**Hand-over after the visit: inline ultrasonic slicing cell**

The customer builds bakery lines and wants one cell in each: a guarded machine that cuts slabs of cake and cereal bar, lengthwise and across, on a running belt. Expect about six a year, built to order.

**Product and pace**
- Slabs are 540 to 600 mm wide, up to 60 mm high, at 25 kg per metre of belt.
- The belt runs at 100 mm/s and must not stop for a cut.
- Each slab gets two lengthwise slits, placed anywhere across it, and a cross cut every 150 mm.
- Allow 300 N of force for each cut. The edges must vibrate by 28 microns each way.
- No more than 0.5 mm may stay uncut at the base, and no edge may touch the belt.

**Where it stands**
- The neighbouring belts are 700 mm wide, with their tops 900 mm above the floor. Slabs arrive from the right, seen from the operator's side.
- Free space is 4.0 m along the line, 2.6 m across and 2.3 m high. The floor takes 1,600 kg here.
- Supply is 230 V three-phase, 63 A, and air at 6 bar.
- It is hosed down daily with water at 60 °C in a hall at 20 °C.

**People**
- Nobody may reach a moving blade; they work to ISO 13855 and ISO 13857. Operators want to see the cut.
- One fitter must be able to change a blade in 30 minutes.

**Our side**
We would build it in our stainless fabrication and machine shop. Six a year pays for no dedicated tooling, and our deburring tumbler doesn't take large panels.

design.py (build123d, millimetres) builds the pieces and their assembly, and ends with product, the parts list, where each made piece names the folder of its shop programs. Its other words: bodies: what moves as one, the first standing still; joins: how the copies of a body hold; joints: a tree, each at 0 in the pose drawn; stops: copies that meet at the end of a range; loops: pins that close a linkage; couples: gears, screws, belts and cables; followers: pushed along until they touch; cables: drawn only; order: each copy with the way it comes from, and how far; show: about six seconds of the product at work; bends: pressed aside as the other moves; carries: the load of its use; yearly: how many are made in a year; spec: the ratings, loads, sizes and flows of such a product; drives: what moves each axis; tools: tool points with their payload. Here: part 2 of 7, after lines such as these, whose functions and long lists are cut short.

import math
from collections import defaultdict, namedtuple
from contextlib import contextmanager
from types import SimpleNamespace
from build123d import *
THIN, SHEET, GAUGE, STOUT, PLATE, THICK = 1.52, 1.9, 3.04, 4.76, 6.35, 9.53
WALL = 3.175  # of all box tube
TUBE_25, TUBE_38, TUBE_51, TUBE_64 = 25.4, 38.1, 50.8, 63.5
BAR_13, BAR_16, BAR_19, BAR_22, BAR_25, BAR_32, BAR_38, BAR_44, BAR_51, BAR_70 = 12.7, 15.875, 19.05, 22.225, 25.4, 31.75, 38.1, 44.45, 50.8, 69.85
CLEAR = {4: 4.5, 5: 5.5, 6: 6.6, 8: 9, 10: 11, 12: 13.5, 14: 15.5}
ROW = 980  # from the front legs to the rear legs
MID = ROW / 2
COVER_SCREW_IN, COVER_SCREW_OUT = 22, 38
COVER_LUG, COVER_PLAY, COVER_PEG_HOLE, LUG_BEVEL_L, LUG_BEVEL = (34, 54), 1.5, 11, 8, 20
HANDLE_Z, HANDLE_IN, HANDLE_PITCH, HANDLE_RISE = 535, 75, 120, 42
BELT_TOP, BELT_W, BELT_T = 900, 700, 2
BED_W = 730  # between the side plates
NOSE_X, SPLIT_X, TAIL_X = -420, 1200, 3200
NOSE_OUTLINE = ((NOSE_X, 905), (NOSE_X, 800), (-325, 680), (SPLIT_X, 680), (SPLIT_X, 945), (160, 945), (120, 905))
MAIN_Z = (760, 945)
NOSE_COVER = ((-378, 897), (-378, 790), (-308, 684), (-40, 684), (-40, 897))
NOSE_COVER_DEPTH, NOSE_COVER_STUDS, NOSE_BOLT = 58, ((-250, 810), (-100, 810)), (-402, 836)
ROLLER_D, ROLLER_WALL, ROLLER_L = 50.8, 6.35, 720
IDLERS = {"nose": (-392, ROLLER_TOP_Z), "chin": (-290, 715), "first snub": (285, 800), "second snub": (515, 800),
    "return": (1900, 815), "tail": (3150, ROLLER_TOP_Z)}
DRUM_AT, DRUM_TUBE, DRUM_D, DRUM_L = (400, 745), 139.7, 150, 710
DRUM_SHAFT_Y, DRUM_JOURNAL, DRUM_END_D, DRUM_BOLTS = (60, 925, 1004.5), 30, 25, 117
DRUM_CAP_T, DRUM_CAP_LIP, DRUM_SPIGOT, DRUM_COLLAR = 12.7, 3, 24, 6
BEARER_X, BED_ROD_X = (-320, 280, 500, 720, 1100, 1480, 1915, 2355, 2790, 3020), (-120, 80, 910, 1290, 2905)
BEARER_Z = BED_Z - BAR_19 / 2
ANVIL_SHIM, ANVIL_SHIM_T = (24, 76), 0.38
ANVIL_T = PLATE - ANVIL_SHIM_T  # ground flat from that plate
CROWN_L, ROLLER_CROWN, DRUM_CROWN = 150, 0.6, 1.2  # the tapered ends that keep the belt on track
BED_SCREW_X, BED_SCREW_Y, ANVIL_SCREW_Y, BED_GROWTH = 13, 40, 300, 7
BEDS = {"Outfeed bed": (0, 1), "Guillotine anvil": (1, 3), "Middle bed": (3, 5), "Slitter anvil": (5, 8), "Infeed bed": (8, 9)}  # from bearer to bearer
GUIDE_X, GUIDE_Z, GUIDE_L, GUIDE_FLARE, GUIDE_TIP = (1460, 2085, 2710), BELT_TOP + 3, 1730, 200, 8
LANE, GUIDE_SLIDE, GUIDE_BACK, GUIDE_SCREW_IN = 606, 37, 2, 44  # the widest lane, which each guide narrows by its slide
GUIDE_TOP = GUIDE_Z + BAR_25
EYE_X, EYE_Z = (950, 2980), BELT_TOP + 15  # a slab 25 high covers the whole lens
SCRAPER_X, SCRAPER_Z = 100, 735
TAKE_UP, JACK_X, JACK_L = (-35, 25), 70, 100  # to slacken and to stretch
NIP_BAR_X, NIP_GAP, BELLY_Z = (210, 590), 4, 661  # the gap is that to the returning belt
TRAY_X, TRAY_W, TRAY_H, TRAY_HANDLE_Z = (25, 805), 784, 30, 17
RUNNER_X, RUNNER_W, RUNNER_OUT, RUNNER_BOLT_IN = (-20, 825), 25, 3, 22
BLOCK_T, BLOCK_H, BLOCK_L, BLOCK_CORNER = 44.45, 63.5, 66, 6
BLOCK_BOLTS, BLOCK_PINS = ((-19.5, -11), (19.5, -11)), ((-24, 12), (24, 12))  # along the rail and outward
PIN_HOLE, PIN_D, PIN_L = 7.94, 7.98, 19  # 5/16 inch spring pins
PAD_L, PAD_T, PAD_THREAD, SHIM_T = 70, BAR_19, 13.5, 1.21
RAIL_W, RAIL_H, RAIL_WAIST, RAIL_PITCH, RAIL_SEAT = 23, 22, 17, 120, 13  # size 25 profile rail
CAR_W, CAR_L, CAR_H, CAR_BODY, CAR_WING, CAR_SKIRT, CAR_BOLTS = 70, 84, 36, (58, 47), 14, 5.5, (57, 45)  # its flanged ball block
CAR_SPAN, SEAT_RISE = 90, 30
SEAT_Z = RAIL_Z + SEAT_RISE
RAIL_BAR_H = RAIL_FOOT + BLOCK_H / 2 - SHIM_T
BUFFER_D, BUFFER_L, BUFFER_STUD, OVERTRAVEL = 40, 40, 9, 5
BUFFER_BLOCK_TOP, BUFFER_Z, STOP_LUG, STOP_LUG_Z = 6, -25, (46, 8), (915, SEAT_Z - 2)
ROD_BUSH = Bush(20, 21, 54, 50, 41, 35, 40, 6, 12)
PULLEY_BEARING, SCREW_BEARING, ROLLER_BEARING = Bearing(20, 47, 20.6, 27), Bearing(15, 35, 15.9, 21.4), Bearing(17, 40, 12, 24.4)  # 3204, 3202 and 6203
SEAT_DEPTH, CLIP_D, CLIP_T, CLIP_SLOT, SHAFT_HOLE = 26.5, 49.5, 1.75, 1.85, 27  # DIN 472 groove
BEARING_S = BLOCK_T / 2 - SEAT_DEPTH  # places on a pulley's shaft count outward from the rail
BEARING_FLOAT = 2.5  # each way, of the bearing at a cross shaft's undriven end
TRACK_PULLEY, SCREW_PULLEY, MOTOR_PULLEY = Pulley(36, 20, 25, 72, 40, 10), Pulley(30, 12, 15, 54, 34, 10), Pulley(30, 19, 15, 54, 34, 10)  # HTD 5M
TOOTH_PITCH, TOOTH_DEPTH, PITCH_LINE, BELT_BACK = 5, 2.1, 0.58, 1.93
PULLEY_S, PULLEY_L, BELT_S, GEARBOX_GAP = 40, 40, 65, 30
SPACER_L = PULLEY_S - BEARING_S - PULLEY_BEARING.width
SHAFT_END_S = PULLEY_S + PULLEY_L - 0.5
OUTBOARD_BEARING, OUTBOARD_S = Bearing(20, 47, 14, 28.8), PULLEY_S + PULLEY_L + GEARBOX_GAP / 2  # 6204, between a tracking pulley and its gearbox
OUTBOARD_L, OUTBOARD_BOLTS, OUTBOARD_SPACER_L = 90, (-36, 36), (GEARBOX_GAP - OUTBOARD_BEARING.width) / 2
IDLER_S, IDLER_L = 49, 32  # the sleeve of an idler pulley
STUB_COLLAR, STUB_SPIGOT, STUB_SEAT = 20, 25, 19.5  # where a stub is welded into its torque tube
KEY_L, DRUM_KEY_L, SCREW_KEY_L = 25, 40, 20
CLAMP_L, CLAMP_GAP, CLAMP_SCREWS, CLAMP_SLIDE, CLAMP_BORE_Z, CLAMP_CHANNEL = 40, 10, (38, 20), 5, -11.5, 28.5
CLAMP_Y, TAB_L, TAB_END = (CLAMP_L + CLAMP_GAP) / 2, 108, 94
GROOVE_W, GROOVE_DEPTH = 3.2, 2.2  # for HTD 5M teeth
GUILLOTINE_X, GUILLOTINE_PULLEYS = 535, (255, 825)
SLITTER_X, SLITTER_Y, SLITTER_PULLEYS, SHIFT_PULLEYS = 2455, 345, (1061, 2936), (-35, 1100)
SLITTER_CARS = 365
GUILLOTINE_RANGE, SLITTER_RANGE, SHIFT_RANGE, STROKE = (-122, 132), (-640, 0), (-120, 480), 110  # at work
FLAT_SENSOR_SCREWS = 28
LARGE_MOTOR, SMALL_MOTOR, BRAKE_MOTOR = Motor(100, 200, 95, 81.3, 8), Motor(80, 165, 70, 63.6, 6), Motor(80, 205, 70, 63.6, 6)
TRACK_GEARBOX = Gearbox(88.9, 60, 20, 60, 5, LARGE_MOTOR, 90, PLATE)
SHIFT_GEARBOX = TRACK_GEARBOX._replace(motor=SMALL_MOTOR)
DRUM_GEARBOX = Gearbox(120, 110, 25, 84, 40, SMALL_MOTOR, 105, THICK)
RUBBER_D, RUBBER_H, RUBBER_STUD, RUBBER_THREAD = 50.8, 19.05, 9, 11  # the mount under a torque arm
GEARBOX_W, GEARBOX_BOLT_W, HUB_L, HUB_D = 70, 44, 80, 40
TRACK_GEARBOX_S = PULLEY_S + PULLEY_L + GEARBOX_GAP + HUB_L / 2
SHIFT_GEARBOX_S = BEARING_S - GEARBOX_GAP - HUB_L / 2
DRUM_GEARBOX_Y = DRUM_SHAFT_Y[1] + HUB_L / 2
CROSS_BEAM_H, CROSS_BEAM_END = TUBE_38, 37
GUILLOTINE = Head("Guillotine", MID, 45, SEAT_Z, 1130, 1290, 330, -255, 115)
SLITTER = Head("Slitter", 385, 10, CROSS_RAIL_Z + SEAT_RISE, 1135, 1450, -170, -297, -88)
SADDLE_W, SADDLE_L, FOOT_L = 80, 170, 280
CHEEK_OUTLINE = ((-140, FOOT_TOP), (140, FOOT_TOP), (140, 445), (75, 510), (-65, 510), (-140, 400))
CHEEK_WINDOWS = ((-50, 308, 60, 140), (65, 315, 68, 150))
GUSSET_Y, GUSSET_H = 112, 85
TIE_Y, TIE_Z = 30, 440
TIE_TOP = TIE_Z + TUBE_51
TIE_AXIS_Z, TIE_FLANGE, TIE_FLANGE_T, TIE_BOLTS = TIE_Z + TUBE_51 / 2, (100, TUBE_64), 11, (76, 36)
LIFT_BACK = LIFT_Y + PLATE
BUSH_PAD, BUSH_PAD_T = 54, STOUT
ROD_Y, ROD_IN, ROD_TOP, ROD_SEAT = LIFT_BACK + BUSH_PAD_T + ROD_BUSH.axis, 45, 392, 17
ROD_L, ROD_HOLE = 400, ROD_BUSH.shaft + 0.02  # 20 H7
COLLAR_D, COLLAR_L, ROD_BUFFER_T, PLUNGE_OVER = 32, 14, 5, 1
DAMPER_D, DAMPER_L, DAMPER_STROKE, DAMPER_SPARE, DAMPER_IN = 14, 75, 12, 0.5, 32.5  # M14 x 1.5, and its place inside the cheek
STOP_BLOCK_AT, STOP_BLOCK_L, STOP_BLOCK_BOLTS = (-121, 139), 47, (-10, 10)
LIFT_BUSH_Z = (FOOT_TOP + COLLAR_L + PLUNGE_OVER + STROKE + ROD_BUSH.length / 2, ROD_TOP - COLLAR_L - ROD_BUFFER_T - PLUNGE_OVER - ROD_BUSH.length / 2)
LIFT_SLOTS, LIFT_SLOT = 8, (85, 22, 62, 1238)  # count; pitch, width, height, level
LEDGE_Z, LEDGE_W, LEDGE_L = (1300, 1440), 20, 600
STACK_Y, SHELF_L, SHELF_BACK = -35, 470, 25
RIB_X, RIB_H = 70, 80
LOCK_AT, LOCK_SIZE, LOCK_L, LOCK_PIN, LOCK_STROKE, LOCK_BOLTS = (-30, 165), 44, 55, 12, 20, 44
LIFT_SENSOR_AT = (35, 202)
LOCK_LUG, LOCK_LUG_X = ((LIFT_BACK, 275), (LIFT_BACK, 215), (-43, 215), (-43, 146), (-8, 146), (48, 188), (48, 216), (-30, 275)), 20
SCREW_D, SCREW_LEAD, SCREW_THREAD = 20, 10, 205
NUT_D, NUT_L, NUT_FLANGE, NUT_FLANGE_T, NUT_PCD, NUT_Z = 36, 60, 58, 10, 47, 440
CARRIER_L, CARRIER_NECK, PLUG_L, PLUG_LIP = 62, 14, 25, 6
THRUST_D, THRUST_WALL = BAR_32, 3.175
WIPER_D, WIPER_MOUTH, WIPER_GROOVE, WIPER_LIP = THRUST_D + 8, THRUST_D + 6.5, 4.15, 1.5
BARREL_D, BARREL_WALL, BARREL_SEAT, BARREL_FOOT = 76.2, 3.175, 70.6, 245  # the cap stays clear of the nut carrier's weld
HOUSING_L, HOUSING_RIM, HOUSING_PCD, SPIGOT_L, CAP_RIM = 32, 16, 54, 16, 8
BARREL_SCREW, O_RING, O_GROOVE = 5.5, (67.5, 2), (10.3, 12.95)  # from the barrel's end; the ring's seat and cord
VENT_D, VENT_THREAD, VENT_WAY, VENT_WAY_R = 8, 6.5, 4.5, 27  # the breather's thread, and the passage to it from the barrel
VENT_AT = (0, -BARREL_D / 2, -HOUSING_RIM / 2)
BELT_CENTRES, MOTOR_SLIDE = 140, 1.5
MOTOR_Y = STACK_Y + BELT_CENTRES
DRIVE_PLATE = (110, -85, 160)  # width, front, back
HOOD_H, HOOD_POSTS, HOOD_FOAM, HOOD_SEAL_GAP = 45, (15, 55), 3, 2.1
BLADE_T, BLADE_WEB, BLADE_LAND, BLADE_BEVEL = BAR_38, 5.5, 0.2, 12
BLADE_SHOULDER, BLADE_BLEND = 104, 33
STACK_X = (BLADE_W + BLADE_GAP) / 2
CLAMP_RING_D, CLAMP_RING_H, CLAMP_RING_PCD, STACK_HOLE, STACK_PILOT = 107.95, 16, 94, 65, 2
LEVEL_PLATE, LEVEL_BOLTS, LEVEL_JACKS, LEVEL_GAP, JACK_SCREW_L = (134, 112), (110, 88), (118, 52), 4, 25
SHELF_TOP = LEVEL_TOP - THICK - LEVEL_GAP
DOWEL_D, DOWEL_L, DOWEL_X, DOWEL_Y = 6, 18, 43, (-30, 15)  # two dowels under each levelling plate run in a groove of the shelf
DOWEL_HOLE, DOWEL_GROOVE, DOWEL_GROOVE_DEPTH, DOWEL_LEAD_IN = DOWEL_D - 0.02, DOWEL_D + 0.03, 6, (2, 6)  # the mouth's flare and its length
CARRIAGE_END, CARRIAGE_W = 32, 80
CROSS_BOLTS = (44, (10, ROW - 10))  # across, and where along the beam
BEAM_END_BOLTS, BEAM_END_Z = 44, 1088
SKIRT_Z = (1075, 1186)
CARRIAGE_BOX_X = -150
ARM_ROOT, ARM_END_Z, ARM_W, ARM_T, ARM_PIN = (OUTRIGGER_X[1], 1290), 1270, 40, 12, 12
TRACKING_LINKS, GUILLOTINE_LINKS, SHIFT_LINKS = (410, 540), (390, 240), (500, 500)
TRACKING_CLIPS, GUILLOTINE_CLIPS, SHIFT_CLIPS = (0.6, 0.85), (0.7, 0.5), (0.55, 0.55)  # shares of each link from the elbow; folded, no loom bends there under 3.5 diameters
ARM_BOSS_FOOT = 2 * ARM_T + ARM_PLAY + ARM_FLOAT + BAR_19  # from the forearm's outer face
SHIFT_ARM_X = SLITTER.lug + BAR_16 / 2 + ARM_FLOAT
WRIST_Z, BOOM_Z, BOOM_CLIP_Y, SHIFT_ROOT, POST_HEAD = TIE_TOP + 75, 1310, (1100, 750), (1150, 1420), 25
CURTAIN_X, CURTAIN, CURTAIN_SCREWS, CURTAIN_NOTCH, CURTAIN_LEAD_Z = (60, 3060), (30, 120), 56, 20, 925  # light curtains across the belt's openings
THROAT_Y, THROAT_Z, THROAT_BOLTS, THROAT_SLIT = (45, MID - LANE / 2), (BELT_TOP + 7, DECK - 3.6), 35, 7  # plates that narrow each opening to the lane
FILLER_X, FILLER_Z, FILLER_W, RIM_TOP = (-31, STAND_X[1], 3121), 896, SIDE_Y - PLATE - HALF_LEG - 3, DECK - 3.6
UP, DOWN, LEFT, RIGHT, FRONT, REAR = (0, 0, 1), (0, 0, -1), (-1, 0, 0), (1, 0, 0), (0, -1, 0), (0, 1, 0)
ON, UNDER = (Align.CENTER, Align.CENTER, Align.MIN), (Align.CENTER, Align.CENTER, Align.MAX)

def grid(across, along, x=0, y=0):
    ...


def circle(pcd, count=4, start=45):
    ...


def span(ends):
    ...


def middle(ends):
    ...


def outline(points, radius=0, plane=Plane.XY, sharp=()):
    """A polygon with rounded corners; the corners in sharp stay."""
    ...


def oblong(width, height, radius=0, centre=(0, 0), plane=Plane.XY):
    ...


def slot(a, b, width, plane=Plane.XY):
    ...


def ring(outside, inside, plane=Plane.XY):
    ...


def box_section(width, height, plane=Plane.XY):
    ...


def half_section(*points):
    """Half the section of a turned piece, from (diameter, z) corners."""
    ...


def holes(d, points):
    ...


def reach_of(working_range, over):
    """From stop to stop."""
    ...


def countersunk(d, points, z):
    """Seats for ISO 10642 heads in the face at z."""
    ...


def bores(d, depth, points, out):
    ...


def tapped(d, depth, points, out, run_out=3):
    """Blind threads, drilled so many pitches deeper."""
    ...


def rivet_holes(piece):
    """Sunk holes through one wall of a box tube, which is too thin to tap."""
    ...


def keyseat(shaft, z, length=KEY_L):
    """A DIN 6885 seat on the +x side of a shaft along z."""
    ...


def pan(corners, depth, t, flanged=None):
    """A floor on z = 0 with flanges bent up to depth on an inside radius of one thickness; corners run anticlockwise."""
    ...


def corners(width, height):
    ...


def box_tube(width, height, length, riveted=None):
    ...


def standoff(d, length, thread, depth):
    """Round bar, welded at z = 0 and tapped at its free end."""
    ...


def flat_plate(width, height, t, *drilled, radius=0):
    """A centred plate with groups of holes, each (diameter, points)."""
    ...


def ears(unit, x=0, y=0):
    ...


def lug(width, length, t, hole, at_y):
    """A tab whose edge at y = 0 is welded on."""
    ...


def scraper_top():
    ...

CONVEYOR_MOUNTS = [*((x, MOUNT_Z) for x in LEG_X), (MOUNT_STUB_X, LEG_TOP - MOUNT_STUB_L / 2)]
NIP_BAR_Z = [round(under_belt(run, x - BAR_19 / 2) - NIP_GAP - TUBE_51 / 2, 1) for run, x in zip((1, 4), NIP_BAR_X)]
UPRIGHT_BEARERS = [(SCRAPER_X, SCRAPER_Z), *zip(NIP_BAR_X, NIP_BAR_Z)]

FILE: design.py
def side_plate_holes(x0, x1):
    within = lambda points: [p for p in points if x0 < p[0] < x1]
    holes(CLEAR[10], within(CONVEYOR_MOUNTS))
    holes(CLEAR[8], within([*(p for name, p in IDLERS.items() if name != "tail"), *((x, BEARER_Z) for x in BEARER_X + BED_ROD_X), *UPRIGHT_BEARERS]))
    holes(18, within([(x, EYE_Z) for x in EYE_X]))


def make_nose_side_plate():
    x, z = DRUM_AT
    with BuildPart() as plate:
        extrude(outline(NOSE_OUTLINE, 8), PLATE)
        extrude(slot((x, z), (x, z - 100), DRUM_JOURNAL + 16), PLATE, mode=Mode.SUBTRACT)  # the drum drops out here
        side_plate_holes(NOSE_X, SPLIT_X)
        holes(CLEAR[14], [(x - DRUM_BOLTS / 2, z), (x + DRUM_BOLTS / 2, z)])
        holes(CLEAR[6], NOSE_COVER_STUDS)
        holes(6, [NOSE_BOLT])
    return plate.part


def make_main_side_plate():
    x, z = IDLERS["tail"]
    notches = [(GUIDE_X[1], BAR_25 + 1, GUIDE_TOP), *((end, BAR_25 + 2 * BED_GROWTH, GUIDE_TOP) for end in GUIDE_X[::2]),  # the guide grows in hot water
        (CURTAIN_X[1], CURTAIN_NOTCH, BELT_TOP + 5), (FILLER_X[2] - SHEET - GAUGE / 2, THROAT_SLIT, BELT_TOP + 5)]
    with BuildPart() as plate:
        extrude(oblong(TAIL_X - SPLIT_X - 2, span(MAIN_Z), 8, ((TAIL_X + SPLIT_X) / 2 + 1, middle(MAIN_Z))), PLATE)
        extrude(slot((x + TAKE_UP[0], z), (x + TAKE_UP[1], z), CLEAR[8]), PLATE, mode=Mode.SUBTRACT)
        side_plate_holes(SPLIT_X, TAIL_X)
        for x, width, floor in notches:
            extrude(oblong(width, 2 * (MAIN_Z[1] - floor), 0, (x, MAIN_Z[1])), PLATE, mode=Mode.SUBTRACT)
    return plate.part


def nose_cover(points):
    with BuildPart() as panel:
        pan(points, NOSE_COVER_DEPTH, THIN)
    return panel.part


def make_front_nose_cover():
    return nose_cover([(-x, z) for x, z in NOSE_COVER[::-1]])


def make_rear_nose_cover():
    return nose_cover(NOSE_COVER)


def make_nose_stud():
    return standoff(BAR_13, NOSE_COVER_DEPTH - THIN, 6, 14)


def make_bed_bearer():
    with BuildPart() as bearer:
        Box(TUBE_51, BED_W, BAR_19)
        holes(6, grid(2 * BED_SCREW_X, 2 * BED_SCREW_Y) + grid(2 * BED_SCREW_X, 2 * ANVIL_SCREW_Y))
        for side in (-1, 1):
            tapped(8, 18, [(0, side * BED_W / 2, 0)], (0, side, 0))
    return bearer.part


def make_bed_rod():
    with BuildPart() as rod:
        Cylinder(BAR_19 / 2, BED_W)
        for side in (-1, 1):
            tapped(8, 18, [(0, 0, side * BED_W / 2)], (0, 0, side))
    return rod.part


def bed_gap(name):
    return 1 if "anvil" in name else BED_GROWTH


def bed_ends(name):
    """Beds meet over a bearer; the first and the last reach on toward their rollers."""
    first, last = BEDS[name]
    return BEARER_X[first] + (bed_gap(name) if first else -40), BEARER_X[last] + (0 if last < len(BEARER_X) - 1 else 30)


def bed_screws(name):
    """An anvil is drawn down on every bearer; a plastic bed is held only at its upstream end, so that it can grow in hot water."""
    first, last = BEDS[name]
    *downstream, upstream = (x - middle(bed_ends(name)) for x in BEARER_X[first:last + 1])
    if "anvil" in name:
        rows = [*(x + BED_SCREW_X for x in downstream), upstream - BED_SCREW_X]
        return [(x, side * y) for x in rows for y in (BED_SCREW_Y, ANVIL_SCREW_Y) for side in (-1, 1)]
    return [(upstream - BED_SCREW_X, side * BED_SCREW_Y) for side in (-1, 1)]


def bed(name):
    t = ANVIL_T if "anvil" in name else PLATE
    with BuildPart() as sheet:
        extrude(oblong(span(bed_ends(name)), BED_W - 1 - bed_gap(name), 6), t)
        countersunk(6, bed_screws(name), t)
    return sheet.part


def make_anvil_shim():
    """Each is chosen to bring the anvil at its screw within 0.03 of the blades' plane; all are drawn at the middle thickness"""
    return flat_plate(*ANVIL_SHIM, ANVIL_SHIM_T, (CLEAR[6], [(0, 0)]))


def make_outfeed_bed():
    return bed("Outfeed bed")


def make_guillotine_anvil():
    return bed("Guillotine anvil")


def make_middle_bed():
    return bed("Middle bed")


def make_slitter_anvil():
    return bed("Slitter anvil")


def make_infeed_bed():
    return bed("Infeed bed")


def make_product_guide():
    """Lies face down; y counts inward from the side plate, and both ends are flared."""
    end, face, tip = GUIDE_L / 2, (BED_W - LANE) / 2, GUIDE_BACK + GUIDE_TIP
    half = [(end, GUIDE_BACK), (end, tip), (end - GUIDE_FLARE, face)]
    with BuildPart() as guide:
        extrude(outline([*half, *[(-x, y) for x, y in half[::-1]]], 3), BAR_25)
        countersunk(6, [(x - GUIDE_X[1], GUIDE_SCREW_IN) for x in GUIDE_X], BAR_25)
    return guide.part


GUIDE_BOLT_OUT = PLATE + COVER_SCREW_OUT


def make_guide_arm():
    near, far = -GUIDE_BOLT_OUT, -GUIDE_BOLT_OUT - GUIDE_SLIDE
    with BuildPart() as arm:
        extrude(slot((0, far + 2), (0, GUIDE_SCREW_IN), BAR_25), PLATE)
        extrude(slot((0, far), (0, near), CLEAR[6]), PLATE, mode=Mode.SUBTRACT)
        holes(6, [(0, GUIDE_SCREW_IN)])
    return arm.part


def make_guide_lug():
    return lug(*COVER_LUG, PLATE, 6, COVER_SCREW_OUT)


def roller(crown):
    seat, deep, end = ROLLER_BEARING.outside - 0.02, ROLLER_BEARING.width + 1, ROLLER_L / 2  # 40 N7 for 6203
    bore = ROLLER_D - 2 * ROLLER_WALL
    half = [(bore, end - deep), (seat, end - deep), (seat, end - 0.5), (seat + 1, end), (ROLLER_D - crown, end)] + [(ROLLER_D, end - CROWN_L)] * bool(crown)
    with BuildPart() as tube:
        revolve(half_section(*half, *[(d, -z) for d, z in half[::-1]]), Axis.Z)
    return tube.part


def make_idler_roller():
    return roller(0)


def make_crowned_roller():
    return roller(ROLLER_CROWN)


def make_idler_axle():
    journal, end, shoulder = ROLLER_BEARING.bore + 0.01, BED_W / 2, ROLLER_L / 2 - 1 - ROLLER_BEARING.width  # 17 k6 for 6203
    half = [(BAR_19, shoulder), (journal, shoulder), (journal, end - 0.5), (journal - 1, end), (0, end)]
    with BuildPart() as axle:
        revolve(half_section(*half, *[(d, -z) for d, z in half[::-1]]), Axis.Z)
        for side in (-1, 1):
            tapped(8, 18, [(0, 0, side * end)], (0, 0, side))
    return axle.part


def spacer(outside, shaft, length):
    with BuildPart() as sleeve:
        extrude(ring(outside, shaft + 0.2), length)
    return sleeve.part


def make_axle_spacer():
    """Keeps a roller's bearing on its seat."""
    return spacer(BAR_22, ROLLER_BEARING.bore, (BED_W - ROLLER_L) / 2 + 0.9)


def make_take_up_slider():
    return flat_plate(BAR_25, BAR_25, BAR_19, (CLEAR[8], [(0, 0)]))


def make_jack_block():
    return flat_plate(BAR_25, BAR_25, BAR_19, (8, [(0, 0)]))


def make_bearing_pad():
    return flat_plate(BAR_32, BAR_32, BAR_16, (14, [(0, 0)]))


def make_drum_shell():
    with BuildPart() as shell:
        extrude(ring(DRUM_TUBE, DRUM_TUBE - 2 * WALL), DRUM_L / 2 - DRUM_CAP_T, both=True)
    return shell.part


def make_drum_cap():
    """Butts on the shell's end, flush with its outside; the lip backs the weld."""
    bore, lip, foot = BAR_32 + 0.1, DRUM_TUBE - 2 * WALL - 0.5, -DRUM_CAP_T - DRUM_CAP_LIP
    with BuildPart() as cap:
        revolve(half_section((bore, -0.5), (bore + 1, 0), (DRUM_TUBE, 0), (DRUM_TUBE, -DRUM_CAP_T), (lip, -DRUM_CAP_T), (lip, foot), (bore, foot)), Axis.Z)
    return cap.part


DRUM_KEY_Y, DRUM_SEAT = DRUM_GEARBOX_Y - 10, DRUM_JOURNAL - 0.01  # 30 h6 for UCFL206


def drum_stub(*tip):
    """Welded to both faces of its cap."""
    face, foot = DRUM_L / 2, DRUM_L / 2 - DRUM_SPIGOT
    revolve(half_section((0, foot), (BAR_32 - 2, foot), (BAR_32, foot + 1), (BAR_32, face), (BAR_38, face),
        (BAR_38, face + DRUM_COLLAR), (DRUM_SEAT, face + DRUM_COLLAR), *tip), Axis.Z)


def make_drum_idle_stub():
    end = MID - DRUM_SHAFT_Y[0]
    with BuildPart() as stub:
        drum_stub((DRUM_SEAT, end - 1), (DRUM_JOURNAL - 2, end), (0, end))
    return stub.part


def make_drum_drive_stub():
    _, shoulder, end = (y - MID for y in DRUM_SHAFT_Y)
    with BuildPart() as stub:
        drum_stub((DRUM_SEAT, shoulder), (DRUM_END_D, shoulder), (DRUM_END_D, end - 1), (DRUM_END_D - 2, end), (0, end))
        tapped(10, 22, [(0, 0, end)], UP)
        keyseat(DRUM_END_D, DRUM_KEY_Y - MID, DRUM_KEY_L)
    return stub.part


def make_belt_scraper():
    low = -TUBE_51 / 2
    high = scraper_top() - SCRAPER_Z
    with BuildPart() as blade:
        extrude(oblong(BELT_W, high - low, 3, (0, (high + low) / 2)), PLATE)
        holes(11, grid(2 * ANVIL_SCREW_Y, 2 * BED_SCREW_X))  # wide, to set it up as it wears
    return blade.part


BELLY_L = span(NIP_BAR_X) + BAR_19 + 2 * THIN


def belly_screws(side):
    return [(side * BELLY_L / 2, y, NIP_BAR_Z[side > 0] - BED_SCREW_X - BELLY_Z) for y in (-ANVIL_SCREW_Y, ANVIL_SCREW_Y)]


def make_belly_guard():
    """With the two bars that it hangs on, which reach up to the belt, it shuts in the drum and the nips of both snub rollers."""
    with BuildPart() as guard:
        pan(corners(BELLY_L, BED_W - 2), min(NIP_BAR_Z) + TUBE_51 / 2 - BELLY_Z, THIN, flanged=[1, 3])
        for side in (-1, 1):
            bores(CLEAR[6], THIN, belly_screws(side), (side, 0, 0))
    return guard.part


def tray_screws(inset=0):
    return [(inset - span(TRAY_X) / 2, side * HANDLE_PITCH / 2, TRAY_HANDLE_Z) for side in (-1, 1)]


def make_crumb_tray():
    with BuildPart() as tray:
        pan(corners(span(TRAY_X), TRAY_W), TRAY_H, THIN)
        bores(CLEAR[6], THIN, tray_screws(), LEFT)
    return tray.part


def make_runner_lug():
    return lug(34, RUNNER_BOLT_IN + 16, PLATE, CLEAR[6], RUNNER_BOLT_IN)


def make_tray_runner():
    """Bolted on, so that the drum can drop out past it."""
    with BuildPart() as runner:
        pan(corners(span(RUNNER_X), RUNNER_W), RUNNER_W, SHEET, flanged=[0])
    return runner.part


def make_tray_stop():
    return flat_plate(BAR_13, BAR_16, BAR_13)


# ======== Belt-driven slides

Slide = namedtuple("Slide", "name axis pulleys home cars reach middle rail bar sensor")  # places along its own x


def tracking_slide(name, pulleys, home, cars, working_range, sensor):
    length = span(pulleys) - BLOCK_L - 2
    return Slide(name, f"{name.lower()} tracking", pulleys, home, cars, reach_of(working_range, OVERTRAVEL), middle(pulleys), length, length, sensor)


GUILLOTINE_SLIDE = tracking_slide("Guillotine", GUILLOTINE_PULLEYS, GUILLOTINE_X, CAR_SPAN / 2, GUILLOTINE_RANGE, -180)
SLITTER_SLIDE = tracking_slide("Slitter", SLITTER_PULLEYS, SLITTER_X, SLITTER_CARS, SLITTER_RANGE, 780)
SHIFT_SLIDE = Slide("Shift", "slitter shift", (-SHIFT_PULLEYS[1], -SHIFT_PULLEYS[0]), -SLITTER_Y, CAR_SPAN / 2, reach_of(SHIFT_RANGE, OVERTRAVEL),
    -SLITTER_Y - middle(SHIFT_RANGE), 850, span(SHIFT_RANGE) + FOOT_L + 2 * (OVERTRAVEL + BUFFER_L), 300)
TRACKING_SLIDES, SLIDES = (GUILLOTINE_SLIDE, SLITTER_SLIDE), (GUILLOTINE_SLIDE, SLITTER_SLIDE, SHIFT_SLIDE)


def rail_screws(slide, x=0, y=0):
    count = int((slide.rail / 2 - 10) // RAIL_PITCH)
    return [(x + k * RAIL_PITCH, y) for k in range(-count, count + 1)]


def bar_screws(slide, x=0, y=0):
    """They hold a rail's bar down, in every other gap between the rail's own screws and in the last."""
    gaps = range(RAIL_PITCH // 2, int(slide.bar / 2) - 30, RAIL_PITCH)
    return [(x + side * along, y) for along in sorted({*gaps[::2], gaps[-1]}) for side in (-1, 1)]


def sensor_screws(x, y, z):
    return [(x + side * FLAT_SENSOR_SCREWS / 2, y, z) for side in (-1, 1)]


def rail_bar(slide):
    """Ground on both faces, it carries a rail from end to end."""
    with BuildPart() as bar:
        extrude(oblong(slide.bar, BAR_25), RAIL_BAR_H)
        tapped(6, 14, [(x, y, RAIL_BAR_H) for x, y in rail_screws(slide)], UP)
        countersunk(8, bar_screws(slide), RAIL_BAR_H)
        tapped(4, 11, sensor_screws(slide.sensor, BAR_25 / 2, RAIL_BAR_H / 2), REAR)
        for side in (-1, 1) if slide is SHIFT_SLIDE else ():
            tapped(10, 19, [(side * slide.bar / 2, 0, RAIL_BAR_H / 2)], (side, 0, 0))
    return bar.part


def make_guillotine_rail_bar():
    return rail_bar(GUILLOTINE_SLIDE)


def make_slitter_rail_bar():
    return rail_bar(SLITTER_SLIDE)


def make_shift_rail_bar():
    return rail_bar(SHIFT_SLIDE)


def make_rail_shim():
    """Each is chosen to bring its bar level within 0.05; all are drawn at the middle thickness"""
    return flat_plate(TUBE_38, BAR_25, SHIM_T, (CLEAR[8], [(0, 0)]))


def end_block(clipped):
    """Holds a cross shaft's bearing or an idler's stub toward +z; two pins take the belt's pull."""
    face, l, h = BLOCK_T / 2, BLOCK_L / 2, BLOCK_H / 2
    with BuildPart() as block:
        extrude(outline([(-l, -h), (l, -h), (l, h), (-l, h)], BLOCK_CORNER, sharp=[(-l, -h), (l, -h)]), face, both=True)
        seat, clip = PULLEY_BEARING.outside, BEARING_S + PULLEY_BEARING.width
        groove = [(seat, clip), (CLIP_D, clip), (CLIP_D, clip + CLIP_SLOT), (seat, clip + CLIP_SLOT)] if clipped else []
        revolve(half_section((0, -face), (SHAFT_HOLE, -face), (SHAFT_HOLE, BEARING_S - 1), (seat - 7, BEARING_S - 1),
            (seat - 7, BEARING_S), (seat, BEARING_S), *groove, (seat, face - 0.5), (seat + 1, face), (0, face)), Axis.Z, mode=Mode.SUBTRACT)  # 47 H7 for 3204
        bores(CLEAR[8], BLOCK_H, [(x, h, z) for x, z in BLOCK_BOLTS], REAR)
        bores(PIN_HOLE, PIN_L / 2 + 3, [(x, -h, z) for x, z in BLOCK_PINS], FRONT)
    return block.part


def make_end_block():
    return end_block(True)


def make_float_block():
    """Its bearing slides in a plain seat, and so takes up the shaft's shrinkage in welding and its growth in hot water."""
    return end_block(False)


def make_outboard_block():
    """Stands on its shim toward -y, and is tightened where the shaft has put it; its bearing floats."""
    face, seat, top = BAR_19 / 2, OUTBOARD_BEARING.outside, BLOCK_H / 2 + SHIM_T
    with BuildPart() as block:
        extrude(oblong(OUTBOARD_L, BLOCK_H, 0, (0, SHIM_T)), face, both=True)
        revolve(half_section((0, -face), (seat + 1, -face), (seat, 0.5 - face), (seat, face - 0.5), (seat + 1, face), (0, face)),
            Axis.Z, mode=Mode.SUBTRACT)  # 47 H7 for 6204
        bores(CLEAR[8], BLOCK_H, [(x, top, 0) for x in OUTBOARD_BOLTS], REAR)
    return block.part


def make_outboard_shim():
    """Chosen to bring the third bearing in line with the other two; drawn at the middle thickness"""
    return flat_plate(OUTBOARD_L, BAR_19, SHIM_T, (CLEAR[8], [(x, 0) for x in OUTBOARD_BOLTS]))


def make_buffer_block():
    """The buffers' axis lies along z."""
    with BuildPart() as block:
        extrude(oblong(BAR_38, BAR_51, 0, (0, BUFFER_BLOCK_TOP - BUFFER_Z - BAR_51 / 2)), BAR_38 / 2, both=True)
        holes(8, [(0, 0)])
    return block.part


POST_BUFFER_Z = BLOCK_H / 2 + SEAT_RISE + 1.5 * THICK


def make_buffer_post():
    """Stands on y = 0, at the end of a shift rail's bar; its buffer meets the slitter's foot."""
    height = POST_BUFFER_Z + BUFFER_D / 2
    with BuildPart() as post:
        extrude(oblong(BAR_44, height, 0, (0, height / 2)), BAR_19)
        holes(CLEAR[10], [(0, SHIM_T + RAIL_BAR_H / 2)])
        holes(8, [(0, POST_BUFFER_Z)])
    return post.part


def make_rod_buffer():
    with BuildPart() as pad:
        extrude(ring(COLLAR_D, 0.97 * ROD_BUSH.shaft), ROD_BUFFER_T)
    return pad.part


def torque_arm(gearbox):
    """Screwed under a gearbox that rides on its shaft; the tip toward +x rests on a rubber mount."""
    l, w, tip = gearbox.bolts / 2 + 12, GEARBOX_BOLT_W / 2 + 11, gearbox.arm + 20
    with BuildPart() as arm:
        extrude(outline([(-l, -w), (l, -w), (tip, -20), (tip, 20), (l, w), (-l, w)], 8), gearbox.arm_t)
        holes(CLEAR[8], grid(gearbox.bolts, GEARBOX_BOLT_W))
        holes(CLEAR[10], [(gearbox.arm, 0)])
    return arm.part


def make_torque_arm():
    return torque_arm(TRACK_GEARBOX)


def make_drum_torque_arm():
    return torque_arm(DRUM_GEARBOX)


Stub = namedtuple("Stub", "shoulder end keys")
PULLEY_KEY_S = PULLEY_S + KEY_L / 2 + 2
PULLEY_STUB = Stub(BEARING_S + BEARING_FLOAT, SHAFT_END_S, (PULLEY_KEY_S,))
TRACKING_STUB = Stub(BEARING_S, TRACK_GEARBOX_S + HUB_L / 2 - 0.5, (PULLEY_KEY_S, TRACK_GEARBOX_S))
SHIFT_STUB = Stub(SHIFT_GEARBOX_S - HUB_L / 2, SHAFT_END_S, (PULLEY_KEY_S, SHIFT_GEARBOX_S))
TORQUE_BORE = BAR_25 - 2 * WALL
STUB_JOURNAL = PULLEY_BEARING.bore + 0.01  # 20 k6 for 3204


def keyed_stub(stub):
    """One end of a cross shaft, outward along z."""
    d, spigot, neck = STUB_JOURNAL, STUB_SEAT - 0.04, stub.shoulder - STUB_COLLAR
    with BuildPart() as shaft:
        revolve(half_section((0, neck - STUB_SPIGOT), (spigot - 2, neck - STUB_SPIGOT), (spigot, neck - STUB_SPIGOT + 1),
            (spigot, neck), (BAR_25, neck), (BAR_25, stub.shoulder), (d, stub.shoulder),
            (d, stub.end - 0.5), (d - 1, stub.end), (0, stub.end)), Axis.Z)
        tapped(8, 16, [(0, 0, stub.end)], UP)
        for z in stub.keys:
            keyseat(PULLEY_BEARING.bore, z)
    return shaft.part


def make_pulley_stub():
    return keyed_stub(PULLEY_STUB)


def make_tracking_stub():
    return keyed_stub(TRACKING_STUB)


def make_shift_stub():
    return keyed_stub(SHIFT_STUB)


def torque_tube(gauge, stub):
    """Its ends are bored to hold the stubs in line while they are welded."""
    length = gauge + PULLEY_STUB.shoulder + stub.shoulder - 2 * STUB_COLLAR
    half = [(TORQUE_BORE, STUB_SPIGOT + 1.5), (STUB_SEAT, STUB_SPIGOT + 1), (STUB_SEAT, 0), (BAR_25, 0)]
    with BuildPart() as tube:
        revolve(half_section(*half, *[(d, length - z) for d, z in half[::-1]]), Axis.Z)
    return tube.part


def make_tracking_tube():
    return torque_tube(ROW, TRACKING_STUB)


def make_shift_tube():
    return torque_tube(2 * SLITTER.rail, SHIFT_STUB)


def make_idler_stub():
    """A dead axle, pressed into an end block; the idler turns on bearings of its own, in the belt's line."""
    boss, top, d, end = PULLEY_BEARING.outside + 0.02, BEARING_S + PULLEY_BEARING.width, TRACK_PULLEY.bore - 0.01, IDLER_S + IDLER_L - 0.5
    with BuildPart() as stub:
        revolve(half_section((0, BEARING_S), (boss - 1, BEARING_S), (boss, BEARING_S + 0.5), (boss, top), (PULLEY_BEARING.ring, top),
            (PULLEY_BEARING.ring, IDLER_S), (d, IDLER_S), (d, end - 0.5), (d - 1, end), (0, end)), Axis.Z)
        tapped(8, 16, [(0, 0, end)], UP)
    return stub.part

def make_shaft_spacer():
    return spacer(BAR_25, PULLEY_BEARING.bore, SPACER_L)


def make_float_spacer():
    return spacer(BAR_25, PULLEY_BEARING.bore, SPACER_L - BEARING_FLOAT)


def make_outboard_spacer():
    return spacer(BAR_25, OUTBOARD_BEARING.bore, OUTBOARD_SPACER_L)


def make_gearbox_spacer():
    return spacer(BAR_25, PULLEY_BEARING.bore, GEARBOX_GAP)


SADDLE_BOLTS = [p for side in (-1, 1) for p in grid(*CAR_BOLTS, 0, side * CAR_SPAN / 2)]


def clamp_seats(turn, hand=1):
    """Holes for one belt clamp and slots for the other, in a tab that points toward +x (turn 1) or +y (turn -1)."""
    across, along = CLAMP_SCREWS
    holes(CLEAR[6], [p[::turn] for p in grid(across, along, BELT_S, -hand * CLAMP_Y)])
    for s in (BELT_S - across / 2, BELT_S + across / 2):
        extrude(slot(*[(s, hand * CLAMP_Y + way * (along / 2 + CLAMP_SLIDE))[::turn] for way in (-1, 1)], 7), THICK, mode=Mode.SUBTRACT)


def make_saddle():
    """Joins two blocks on a rail along y; its tab toward +x takes the belt. It is turned over for the other rail, so that both belts are in phase."""
    w, l, tab = SADDLE_W / 2, SADDLE_L / 2, TAB_L / 2
    with BuildPart() as saddle:
        extrude(outline([(-w, -l), (w, -l), (w, -tab), (TAB_END, -tab), (TAB_END, tab), (w, tab), (w, l), (-w, l)], 5), THICK)
        holes(CLEAR[8], SADDLE_BOLTS)
        clamp_seats(1)
    return saddle.part


GROOVE_Y = [(k + 0.5) * TOOTH_PITCH - CLAMP_L / 2 for k in range(CLAMP_L // TOOTH_PITCH)]


def make_belt_clamp():
    """Takes eight teeth of a belt's end; a screw through both clamps of a pair draws the belt tight."""
    with BuildPart() as clamp:
        Box(BAR_51, CLAMP_L, BAR_19, align=UNDER)
        Box(CLAMP_CHANNEL, CLAMP_L, BELT_BACK, align=UNDER, mode=Mode.SUBTRACT)
        for y in GROOVE_Y:
            extrude(slot((-TRACK_PULLEY.belt / 2, y), (TRACK_PULLEY.belt / 2, y), GROOVE_W), -BELT_BACK - GROOVE_DEPTH, mode=Mode.SUBTRACT)
        holes(6, grid(*CLAMP_SCREWS))
        bores(CLEAR[6], CLAMP_L, [(0, CLAMP_L / 2, CLAMP_BORE_Z)], REAR)
    return clamp.part


# ======== Slitter carriage

CARRIAGE_BOLTS = [p for side in (-1, 1) for p in grid(*CAR_BOLTS[::-1], side * SLITTER_CARS)]
SHIFT_MOUNT_AT = (SLITTER.rail + SHIFT_GEARBOX_S, SHIFT_PULLEYS[1] - SHIFT_GEARBOX.arm - ROW)
ARM_POST_AT = (SHIFT_ARM_X + ARM_BOSS_FOOT + TUBE_38 / 2, SHIFT_ROOT[0] - ROW)


def carriage_plate(rear):
    """Lies along a tracking rail; +y points outward. The rear one carries the shift's torque arm and cable arm."""
    l, w, tab = SLITTER.rail + CARRIAGE_END, CARRIAGE_W / 2, TAB_L / 2
    (x, y), r = SHIFT_MOUNT_AT, RUBBER_D / 2 + 3
    seat, end = ([(x + r, w), (x + r, y + r), (x - r, y + r), (x - r, w)], ARM_POST_AT[1] + POST_HEAD) if rear else ([], TAB_END)
    with BuildPart() as plate:
        extrude(outline([(-l, -w), (l, -w), (l, w), *seat, (tab, w), (tab, end), (-tab, end), (-tab, w), (-l, w)], 5), THICK)
        countersunk(8, CARRIAGE_BOLTS, THICK)
        clamp_seats(-1, 1 if rear else -1)
        holes(6, [(side * SLITTER.rail + k * CROSS_BOLTS[0] / 2, -CROSS_BOLTS[1][0]) for side in (-1, 1) for k in (-1, 1)])
        if rear:
            holes(10, [SHIFT_MOUNT_AT])
            holes(5, [(CARRIAGE_BOX_X + u, 0) for _, u in ears("Junction box")])
    return plate.part


def make_front_carriage_plate():
    return carriage_plate(False)


def make_rear_carriage_plate():
    return carriage_plate(True)


CROSS_BEAM_Y = (SHIFT_PULLEYS[0] - CROSS_BEAM_END, SHIFT_PULLEYS[1] + CROSS_BEAM_END)


def cross_beam(side):
    with BuildPart() as beam:
        extrude(oblong(TUBE_64, span(CROSS_BEAM_Y), 0, (0, middle(CROSS_BEAM_Y))), CROSS_BEAM_H)
        holes(CLEAR[6], [(k * CROSS_BOLTS[0] / 2, y) for y in CROSS_BOLTS[1] for k in (-1, 1)])
        tapped(8, 20, [(side * out, y + along, CROSS_BEAM_H) for y in SHIFT_PULLEYS for along, out in BLOCK_BOLTS], UP)
        bores(PIN_HOLE, PIN_L / 2 + 3, [(side * out, y + along, CROSS_BEAM_H) for y in SHIFT_PULLEYS for along, out in BLOCK_PINS], UP)
        tapped(8, 18, [(0, y, CROSS_BEAM_H) for y, _ in bar_screws(SHIFT_SLIDE, -SHIFT_SLIDE.middle)], UP)
        for y, out in zip(CROSS_BEAM_Y, (FRONT, REAR) if side < 0 else (FRONT,)):
            tapped(6, 17, [(k * BEAM_END_BOLTS / 2, y, BEAM_END_Z - SEAT_Z - THICK) for k in (-1, 1)], out)
    return beam.part


def make_left_cross_beam():
    return cross_beam(-1)


def make_right_cross_beam():
    return cross_beam(1)


SKIRT_SCREWS = [(side * SLITTER.rail + k * BEAM_END_BOLTS / 2, BEAM_END_Z - middle(SKIRT_Z)) for side in (-1, 1) for k in (-1, 1)]


def make_carriage_skirt():
    return flat_plate(2 * SLITTER.rail + TUBE_64, span(SKIRT_Z), GAUGE, (CLEAR[6], SKIRT_SCREWS), radius=6)


def make_arm_bracket():
    rise = ARM_END_Z - BEAM_END_Z
    with BuildPart() as bracket:
        extrude(oblong(TUBE_64, rise + 32, 0, (0, rise / 2)), BAR_16)
        holes(CLEAR[6], [(k * BEAM_END_BOLTS / 2, 0) for k in (-1, 1)])
        holes(10, [(0, rise)])
    return bracket.part


def make_arm_post():
    return box_tube(TUBE_38, TUBE_38, SHIFT_ROOT[1] + POST_HEAD - SEAT_Z - THICK)


def make_arm_lug():
    """Stands on y = 0, on a head's tie."""
    rise = WRIST_Z - TIE_TOP
    with BuildPart() as tab:
        extrude(oblong(BAR_38, rise + 16, 0, (0, rise / 2 + 8)), BAR_16 / 2, both=True)
        holes(10, [(0, rise)])
    return tab.part


def arm_link(length, clip):
    """Its elbow lies on the origin."""
    with BuildPart() as link:
        extrude(slot((0, 0), (length, 0), ARM_W), ARM_T)
        holes(ARM_PIN + 0.3, [(0, 0), (length, 0)])
        holes(5, [(clip * length, 0)])
    return link.part


def make_upper_arm_link():
    return arm_link(TRACKING_LINKS[0], TRACKING_CLIPS[0])


def make_forearm_link():
    return arm_link(TRACKING_LINKS[1], TRACKING_CLIPS[1])


def make_guillotine_upper_link():
    return arm_link(GUILLOTINE_LINKS[0], GUILLOTINE_CLIPS[0])


def make_guillotine_forearm_link():
    return arm_link(GUILLOTINE_LINKS[1], GUILLOTINE_CLIPS[1])


def make_shift_arm_link():
    return arm_link(SHIFT_LINKS[0], SHIFT_CLIPS[0])


# ======== Heads

def rod_x(head):
    return head.rail - head.inset - ROD_IN


def cheek_x(head):
    """The inner face of a cheek."""
    return head.rail - head.inset - THICK


def foot(head, side):
    """Lies on a saddle, outward toward side along x. On the welded side frame its sole is milled, and its tongue is reamed in line with the rod's lug."""
    w, l, rod = SADDLE_W / 2, FOOT_L / 2, rod_x(head) - head.rail
    inner = -max(w, head.inset + THICK + 8)
    tongue = [(inner, ROD_Y + ROD_SEAT), (rod - ROD_SEAT, ROD_Y + ROD_SEAT), (rod - ROD_SEAT, ROD_Y - ROD_SEAT), (inner, ROD_Y - ROD_SEAT)]
    with BuildPart() as plate:
        extrude(outline([(side * x, y) for x, y in [(inner, -l), (w, -l), (w, l), (inner, l), *tongue]], 5), THICK)
        holes(CLEAR[8], SADDLE_BOLTS)
        holes(ROD_HOLE, [(side * rod, ROD_Y)])
    return plate.part


def make_guillotine_foot():
    return foot(GUILLOTINE, -1)


def make_guillotine_lock_foot():
    return foot(GUILLOTINE, 1)


def make_slitter_foot():
    return foot(SLITTER, -1)


def make_slitter_lock_foot():
    return foot(SLITTER, 1)


CHEEK_SCREWS = grid(*TIE_BOLTS, TIE_Y, TIE_AXIS_Z)
STOP_BLOCK_SCREWS = [(STOP_BLOCK_AT[0], STOP_BLOCK_AT[1] + z) for z in STOP_BLOCK_BOLTS]


def make_plain_cheek():
    with BuildPart() as cheek:
        extrude(outline(CHEEK_OUTLINE, 35, sharp=CHEEK_OUTLINE[:2]), THICK)
        for y, z, width, height in CHEEK_WINDOWS:
            extrude(oblong(width, height, 24, (y, z)), THICK, mode=Mode.SUBTRACT)
        holes(CLEAR[8], CHEEK_SCREWS + STOP_BLOCK_SCREWS)
    return cheek.part


LOCK_SCREWS = [(LOCK_AT[0] + side * LOCK_BOLTS / 2, LOCK_AT[1]) for side in (-1, 1)]


def make_lock_cheek():
    with BuildPart() as cheek:
        add(make_plain_cheek())
        holes(LOCK_PIN + 0.5, [LOCK_AT])
        holes(5, LOCK_SCREWS)
        holes(12, [LIFT_SENSOR_AT])  # M12 x 1 home sensor
    return cheek.part


def gusset(run, rise):
    """A triangle with blunt tips, relieved at its heel for the weld beneath."""
    with BuildPart() as rib:
        extrude(outline([(8, 0), (run, 0), (run, 6), (6, rise), (0, rise), (0, 8)]), PLATE)
    return rib.part


def make_guillotine_gusset():
    return gusset(GUILLOTINE.inset + SADDLE_W / 2 - 5, GUSSET_H)


def make_slitter_gusset():
    return gusset(SLITTER.inset + SADDLE_W / 2 - 5, GUSSET_H)


def make_rod_lug():
    return lug(2 * ROD_SEAT, ROD_IN - THICK + ROD_SEAT, THICK, ROD_HOLE, ROD_IN - THICK)


def make_stop_block():
    """Its end at x = 0 is screwed to a cheek; the shock absorber is set for depth in its M14 x 1.5 thread."""
    with BuildPart() as block:
        extrude(oblong(STOP_BLOCK_L, BAR_32, 0, (STOP_BLOCK_L / 2, 0)), BAR_38 / 2, both=True)
        holes(DAMPER_D, [(DAMPER_IN, 0)])
        tapped(8, 13, [(0, 0, z) for z in STOP_BLOCK_BOLTS], LEFT)
    return block.part


def make_tie_flange():
    """Its face toward +z is milled on the welded tie, to the length between the cheeks."""
    return flat_plate(*TIE_FLANGE, TIE_FLANGE_T, (8, grid(*TIE_BOLTS)))


def top_tie(head):
    with BuildPart() as tie:
        extrude(box_section(TUBE_51, TUBE_51, Plane.YZ), cheek_x(head) - TIE_FLANGE_T, both=True)
        rivet_holes(f"{head.name} tie")
    return tie.part


def make_guillotine_tie():
    return top_tie(GUILLOTINE)


def make_slitter_tie():
    return top_tie(SLITTER)


HOUSING_SCREWS = [(x, y + STACK_Y) for x, y in circle(HOUSING_PCD)]
MOTOR_BOLTS = grid(BRAKE_MOTOR.bolt, BRAKE_MOTOR.bolt, 0, MOTOR_Y)


def make_drive_plate():
    width, front, back = DRIVE_PLATE
    with BuildPart() as plate:
        extrude(oblong(width, back - front, 6, (0, (back + front) / 2)), THICK)
        holes(30, [(0, STACK_Y)])  # its rim holds the bearing's outer ring
        holes(CLEAR[6], HOUSING_SCREWS)
        for (x, y), width in [((0, MOTOR_Y), BRAKE_MOTOR.pilot + 0.4), *((p, 7) for p in MOTOR_BOLTS)]:  # the motor slides to tension the belt
            extrude(slot((x, y - MOTOR_SLIDE), (x, y + MOTOR_SLIDE), width), THICK, mode=Mode.SUBTRACT)
    return plate.part


def make_hood_post():
    return standoff(BAR_13, HOOD_H - THIN, 6, 14)


def make_belt_hood():
    width, front, back = DRIVE_PLATE
    with BuildPart() as hood:
        pan(corners(width - 2, back - front - 2), HOOD_H - HOOD_SEAL_GAP, THIN)
        holes(CLEAR[6], [(0, (back + front) / 2 - y) for y in HOOD_POSTS])
    return hood.part


def make_hood_gasket():
    width, front, back = DRIVE_PLATE
    return gasket(width, back - front, 8, HOOD_FOAM, 4)


def lift_bush_screws(head):
    return [p for side in (-1, 1) for z in LIFT_BUSH_Z for p in grid(ROD_BUSH.pitch, ROD_BUSH.pitch, side * rod_x(head), z)]


def lift_plate(head, slots):
    low, high, rod = head.plate_foot - head.seat, head.plate_top - head.seat, rod_x(head)
    ear_low, ear_top = LIFT_BUSH_Z[0] - 29, LIFT_BUSH_Z[1] + 29
    half = [(rod + 10, low), (rod + 10, ear_low), (rod + 29, ear_low), (rod + 29, ear_top), (rod - 29, ear_top), (rod - 29, high)]
    pitch, width, height, level = LIFT_SLOT
    with BuildPart() as plate:
        extrude(outline([*half, *[(-x, z) for x, z in half[::-1]]], 6), PLATE)
        holes(CLEAR[6], lift_bush_screws(head))
        for k in range(slots):
            x, z = (k - (slots - 1) / 2) * pitch, level - head.seat
            extrude(slot((x, z - (height - width) / 2), (x, z + (height - width) / 2), width), PLATE, mode=Mode.SUBTRACT)
    return plate.part


def make_guillotine_lift_plate():
    return lift_plate(GUILLOTINE, LIFT_SLOTS)


def make_slitter_lift_plate():
    return lift_plate(SLITTER, 0)


def make_bush_pad():
    """The four of a lift are milled in one plane after welding."""
    return flat_plate(BUSH_PAD, BUSH_PAD, BUSH_PAD_T, (CLEAR[6], grid(ROD_BUSH.pitch, ROD_BUSH.pitch)), radius=3)


def make_striker():
    return flat_plate(BAR_25, BAR_32, BAR_19)


def make_lift_ledge():
    return flat_plate(LEDGE_L, LEDGE_W, PLATE)


def dowel_groove(x):
    """Seen from above, with its flared mouth; the first dowel comes to rest in its round end."""
    r, (flare, run) = DOWEL_GROOVE / 2, DOWEL_LEAD_IN
    with BuildSketch(Plane.XY.offset(THICK)) as groove:
        with Locations((x, STACK_Y + DOWEL_Y[0])):
            Circle(r)
        half = [(r, STACK_Y + DOWEL_Y[0]), (r, SHELF_BACK - run), (r + flare, SHELF_BACK)]
        Polygon(*[(x + u, y) for u, y in half], *[(x - u, y) for u, y in half[::-1]], align=None)
    return groove.sketch


def make_stack_shelf():
    """Its slots are open to the rear: a stack is torqued on the bench, and slid in whole; the grooves, milled after welding, keep the blades apart."""
    with BuildPart() as shelf:
        heel = [(-SHELF_L / 2, LIFT_BACK), (SHELF_L / 2, LIFT_BACK)]
        extrude(outline([*heel, (SHELF_L / 2, SHELF_BACK), (-SHELF_L / 2, SHELF_BACK)], 10, sharp=heel), THICK)
        holes(CLEAR[12], [(0, STACK_Y)])
        for side in (-1, 1):
            extrude(slot((side * STACK_X, STACK_Y), (side * STACK_X, SHELF_BACK), STACK_HOLE + 2), THICK, mode=Mode.SUBTRACT)
            holes(8, grid(*LEVEL_BOLTS, side * STACK_X, STACK_Y))
            extrude(dowel_groove(side * STACK_X + DOWEL_X), -DOWEL_GROOVE_DEPTH, mode=Mode.SUBTRACT)
    return shelf.part


def make_shelf_rib():
    return gusset(SHELF_BACK - LIFT_BACK - 8, RIB_H)


def make_lock_lug():
    with BuildPart() as tab:
        extrude(outline(LOCK_LUG, 5, sharp=LOCK_LUG[:2]), PLATE)
        holes(LOCK_PIN + 3, [LOCK_AT])
    return tab.part


# ======== Plunge actuators

BARREL_BORE = BARREL_D - 2 * BARREL_WALL
SPIGOT_D = BARREL_SEAT - 0.1
THRUST_BORE = THRUST_D - 2 * THRUST_WALL


def barrel_spigot(z, way):
    """From the shoulder at z to the tip, with its O-ring's groove."""
    (near, far), root = O_GROOVE, O_RING[0]
    outside = [(SPIGOT_D, 0), (SPIGOT_D, near), (root, near), (root, far), (SPIGOT_D, far), (SPIGOT_D, SPIGOT_L - 1), (SPIGOT_D - 2, SPIGOT_L)]
    return [(d, z + way * along) for d, along in outside]


def make_screw_housing():
    """Hangs from z = 0; 35 H7 for 3202. The barrel breathes through it, in the shelter of the drive plate."""
    seat, deep = SCREW_BEARING.outside, SCREW_BEARING.width
    with BuildPart() as housing:
        revolve(half_section((seat + 1, 0), (BARREL_D, 0), (BARREL_D, -HOUSING_RIM), *barrel_spigot(-HOUSING_RIM, -1),
            (28, -HOUSING_L), (28, -deep), (seat, -deep), (seat, -0.5)), Axis.Z)
        tapped(6, 13, [(x, y, 0) for x, y in circle(HOUSING_PCD)], UP)
        for side in (-1, 1):
            tapped(5, 9, [(side * SPIGOT_D / 2, 0, -HOUSING_RIM - BARREL_SCREW)], (side, 0, 0))
        tapped(VENT_D, VENT_THREAD + 2, [VENT_AT], FRONT)
        bores(VENT_WAY, HOUSING_L + VENT_AT[2] - 1, [(0, -VENT_WAY_R, -HOUSING_L)], DOWN)
    return housing.part


BARREL_L = TIE_TOP - HOUSING_RIM - BARREL_FOOT


def make_screw_barrel():
    half = [(BARREL_BORE, SPIGOT_L + 1), (BARREL_SEAT, SPIGOT_L + 0.5), (BARREL_SEAT, 0.5), (BARREL_SEAT + 1, 0), (BARREL_D, 0)]
    with BuildPart() as barrel:
        revolve(half_section(*half, *[(d, BARREL_L - z) for d, z in half[::-1]]), Axis.Z)
        for side in (-1, 1):
            bores(CLEAR[5], BARREL_WALL + 1, [(side * BARREL_D / 2, 0, z) for z in (BARREL_SCREW, BARREL_L - BARREL_SCREW)], (side, 0, 0))
    return barrel.part


def make_wiper_cap():
    """Guides the thrust tube, and keeps its wiper in a groove."""
    bore, lip = THRUST_D + 0.3, WIPER_LIP - CAP_RIM
    with BuildPart() as cap:
        revolve(half_section((WIPER_MOUTH, -CAP_RIM), (BARREL_D - 4, -CAP_RIM), (BARREL_D, 2 - CAP_RIM), (BARREL_D, 0), *barrel_spigot(0, 1),
            (bore, SPIGOT_L), (bore, lip + WIPER_GROOVE), (WIPER_D, lip + WIPER_GROOVE), (WIPER_D, lip), (WIPER_MOUTH, lip)), Axis.Z)
        for side in (-1, 1):
            tapped(5, 14.4, [(side * SPIGOT_D / 2, 0, BARREL_SCREW)], (side, 0, 0), run_out=1)  # the drill's point stays clear of the bore
    return cap.part


def make_nut_carrier():
    neck, bore = THRUST_BORE - 0.2, SCREW_D + 2
    with BuildPart() as carrier:
        revolve(half_section((NUT_D + 1.1, 0), (NUT_FLANGE, 0), (NUT_FLANGE, -20), (NUT_D + 8, -27), (NUT_D + 8, -CARRIER_L),
            (neck, -CARRIER_L), (neck, -CARRIER_L - CARRIER_NECK), (bore, -CARRIER_L - CARRIER_NECK),
            (bore, NUT_FLANGE_T - NUT_L - 2), (NUT_D + 0.1, NUT_FLANGE_T - NUT_L - 2), (NUT_D + 0.1, -0.5)), Axis.Z)
        tapped(6, 12, [(x, y, 0) for x, y in circle(NUT_PCD)], UP)
    return carrier.part


def thrust_tube(head):
    with BuildPart() as tube:
        extrude(ring(THRUST_D, THRUST_BORE), NUT_Z - CARRIER_L - (SHELF_TOP - head.seat) - PLUG_LIP)
    return tube.part


def make_guillotine_thrust_tube():
    return thrust_tube(GUILLOTINE)


def make_slitter_thrust_tube():
    return thrust_tube(SLITTER)


def make_thrust_plug():
    neck = THRUST_BORE - 0.2
    with BuildPart() as plug:
        revolve(half_section((12, 0), (THRUST_D, 0), (THRUST_D, PLUG_LIP), (neck, PLUG_LIP), (neck, PLUG_L - 1), (neck - 2, PLUG_L), (12, PLUG_L)), Axis.Z)
    return plug.part


# ======== Ultrasonic stacks

def blade_blend():
    """Radius of the curve from the web to the shoulder."""
    rise, run = (BLADE_T - BLADE_WEB) / 2, BLADE_SHOULDER - BLADE_BLEND
    return (rise ** 2 + run ** 2) / (2 * rise)
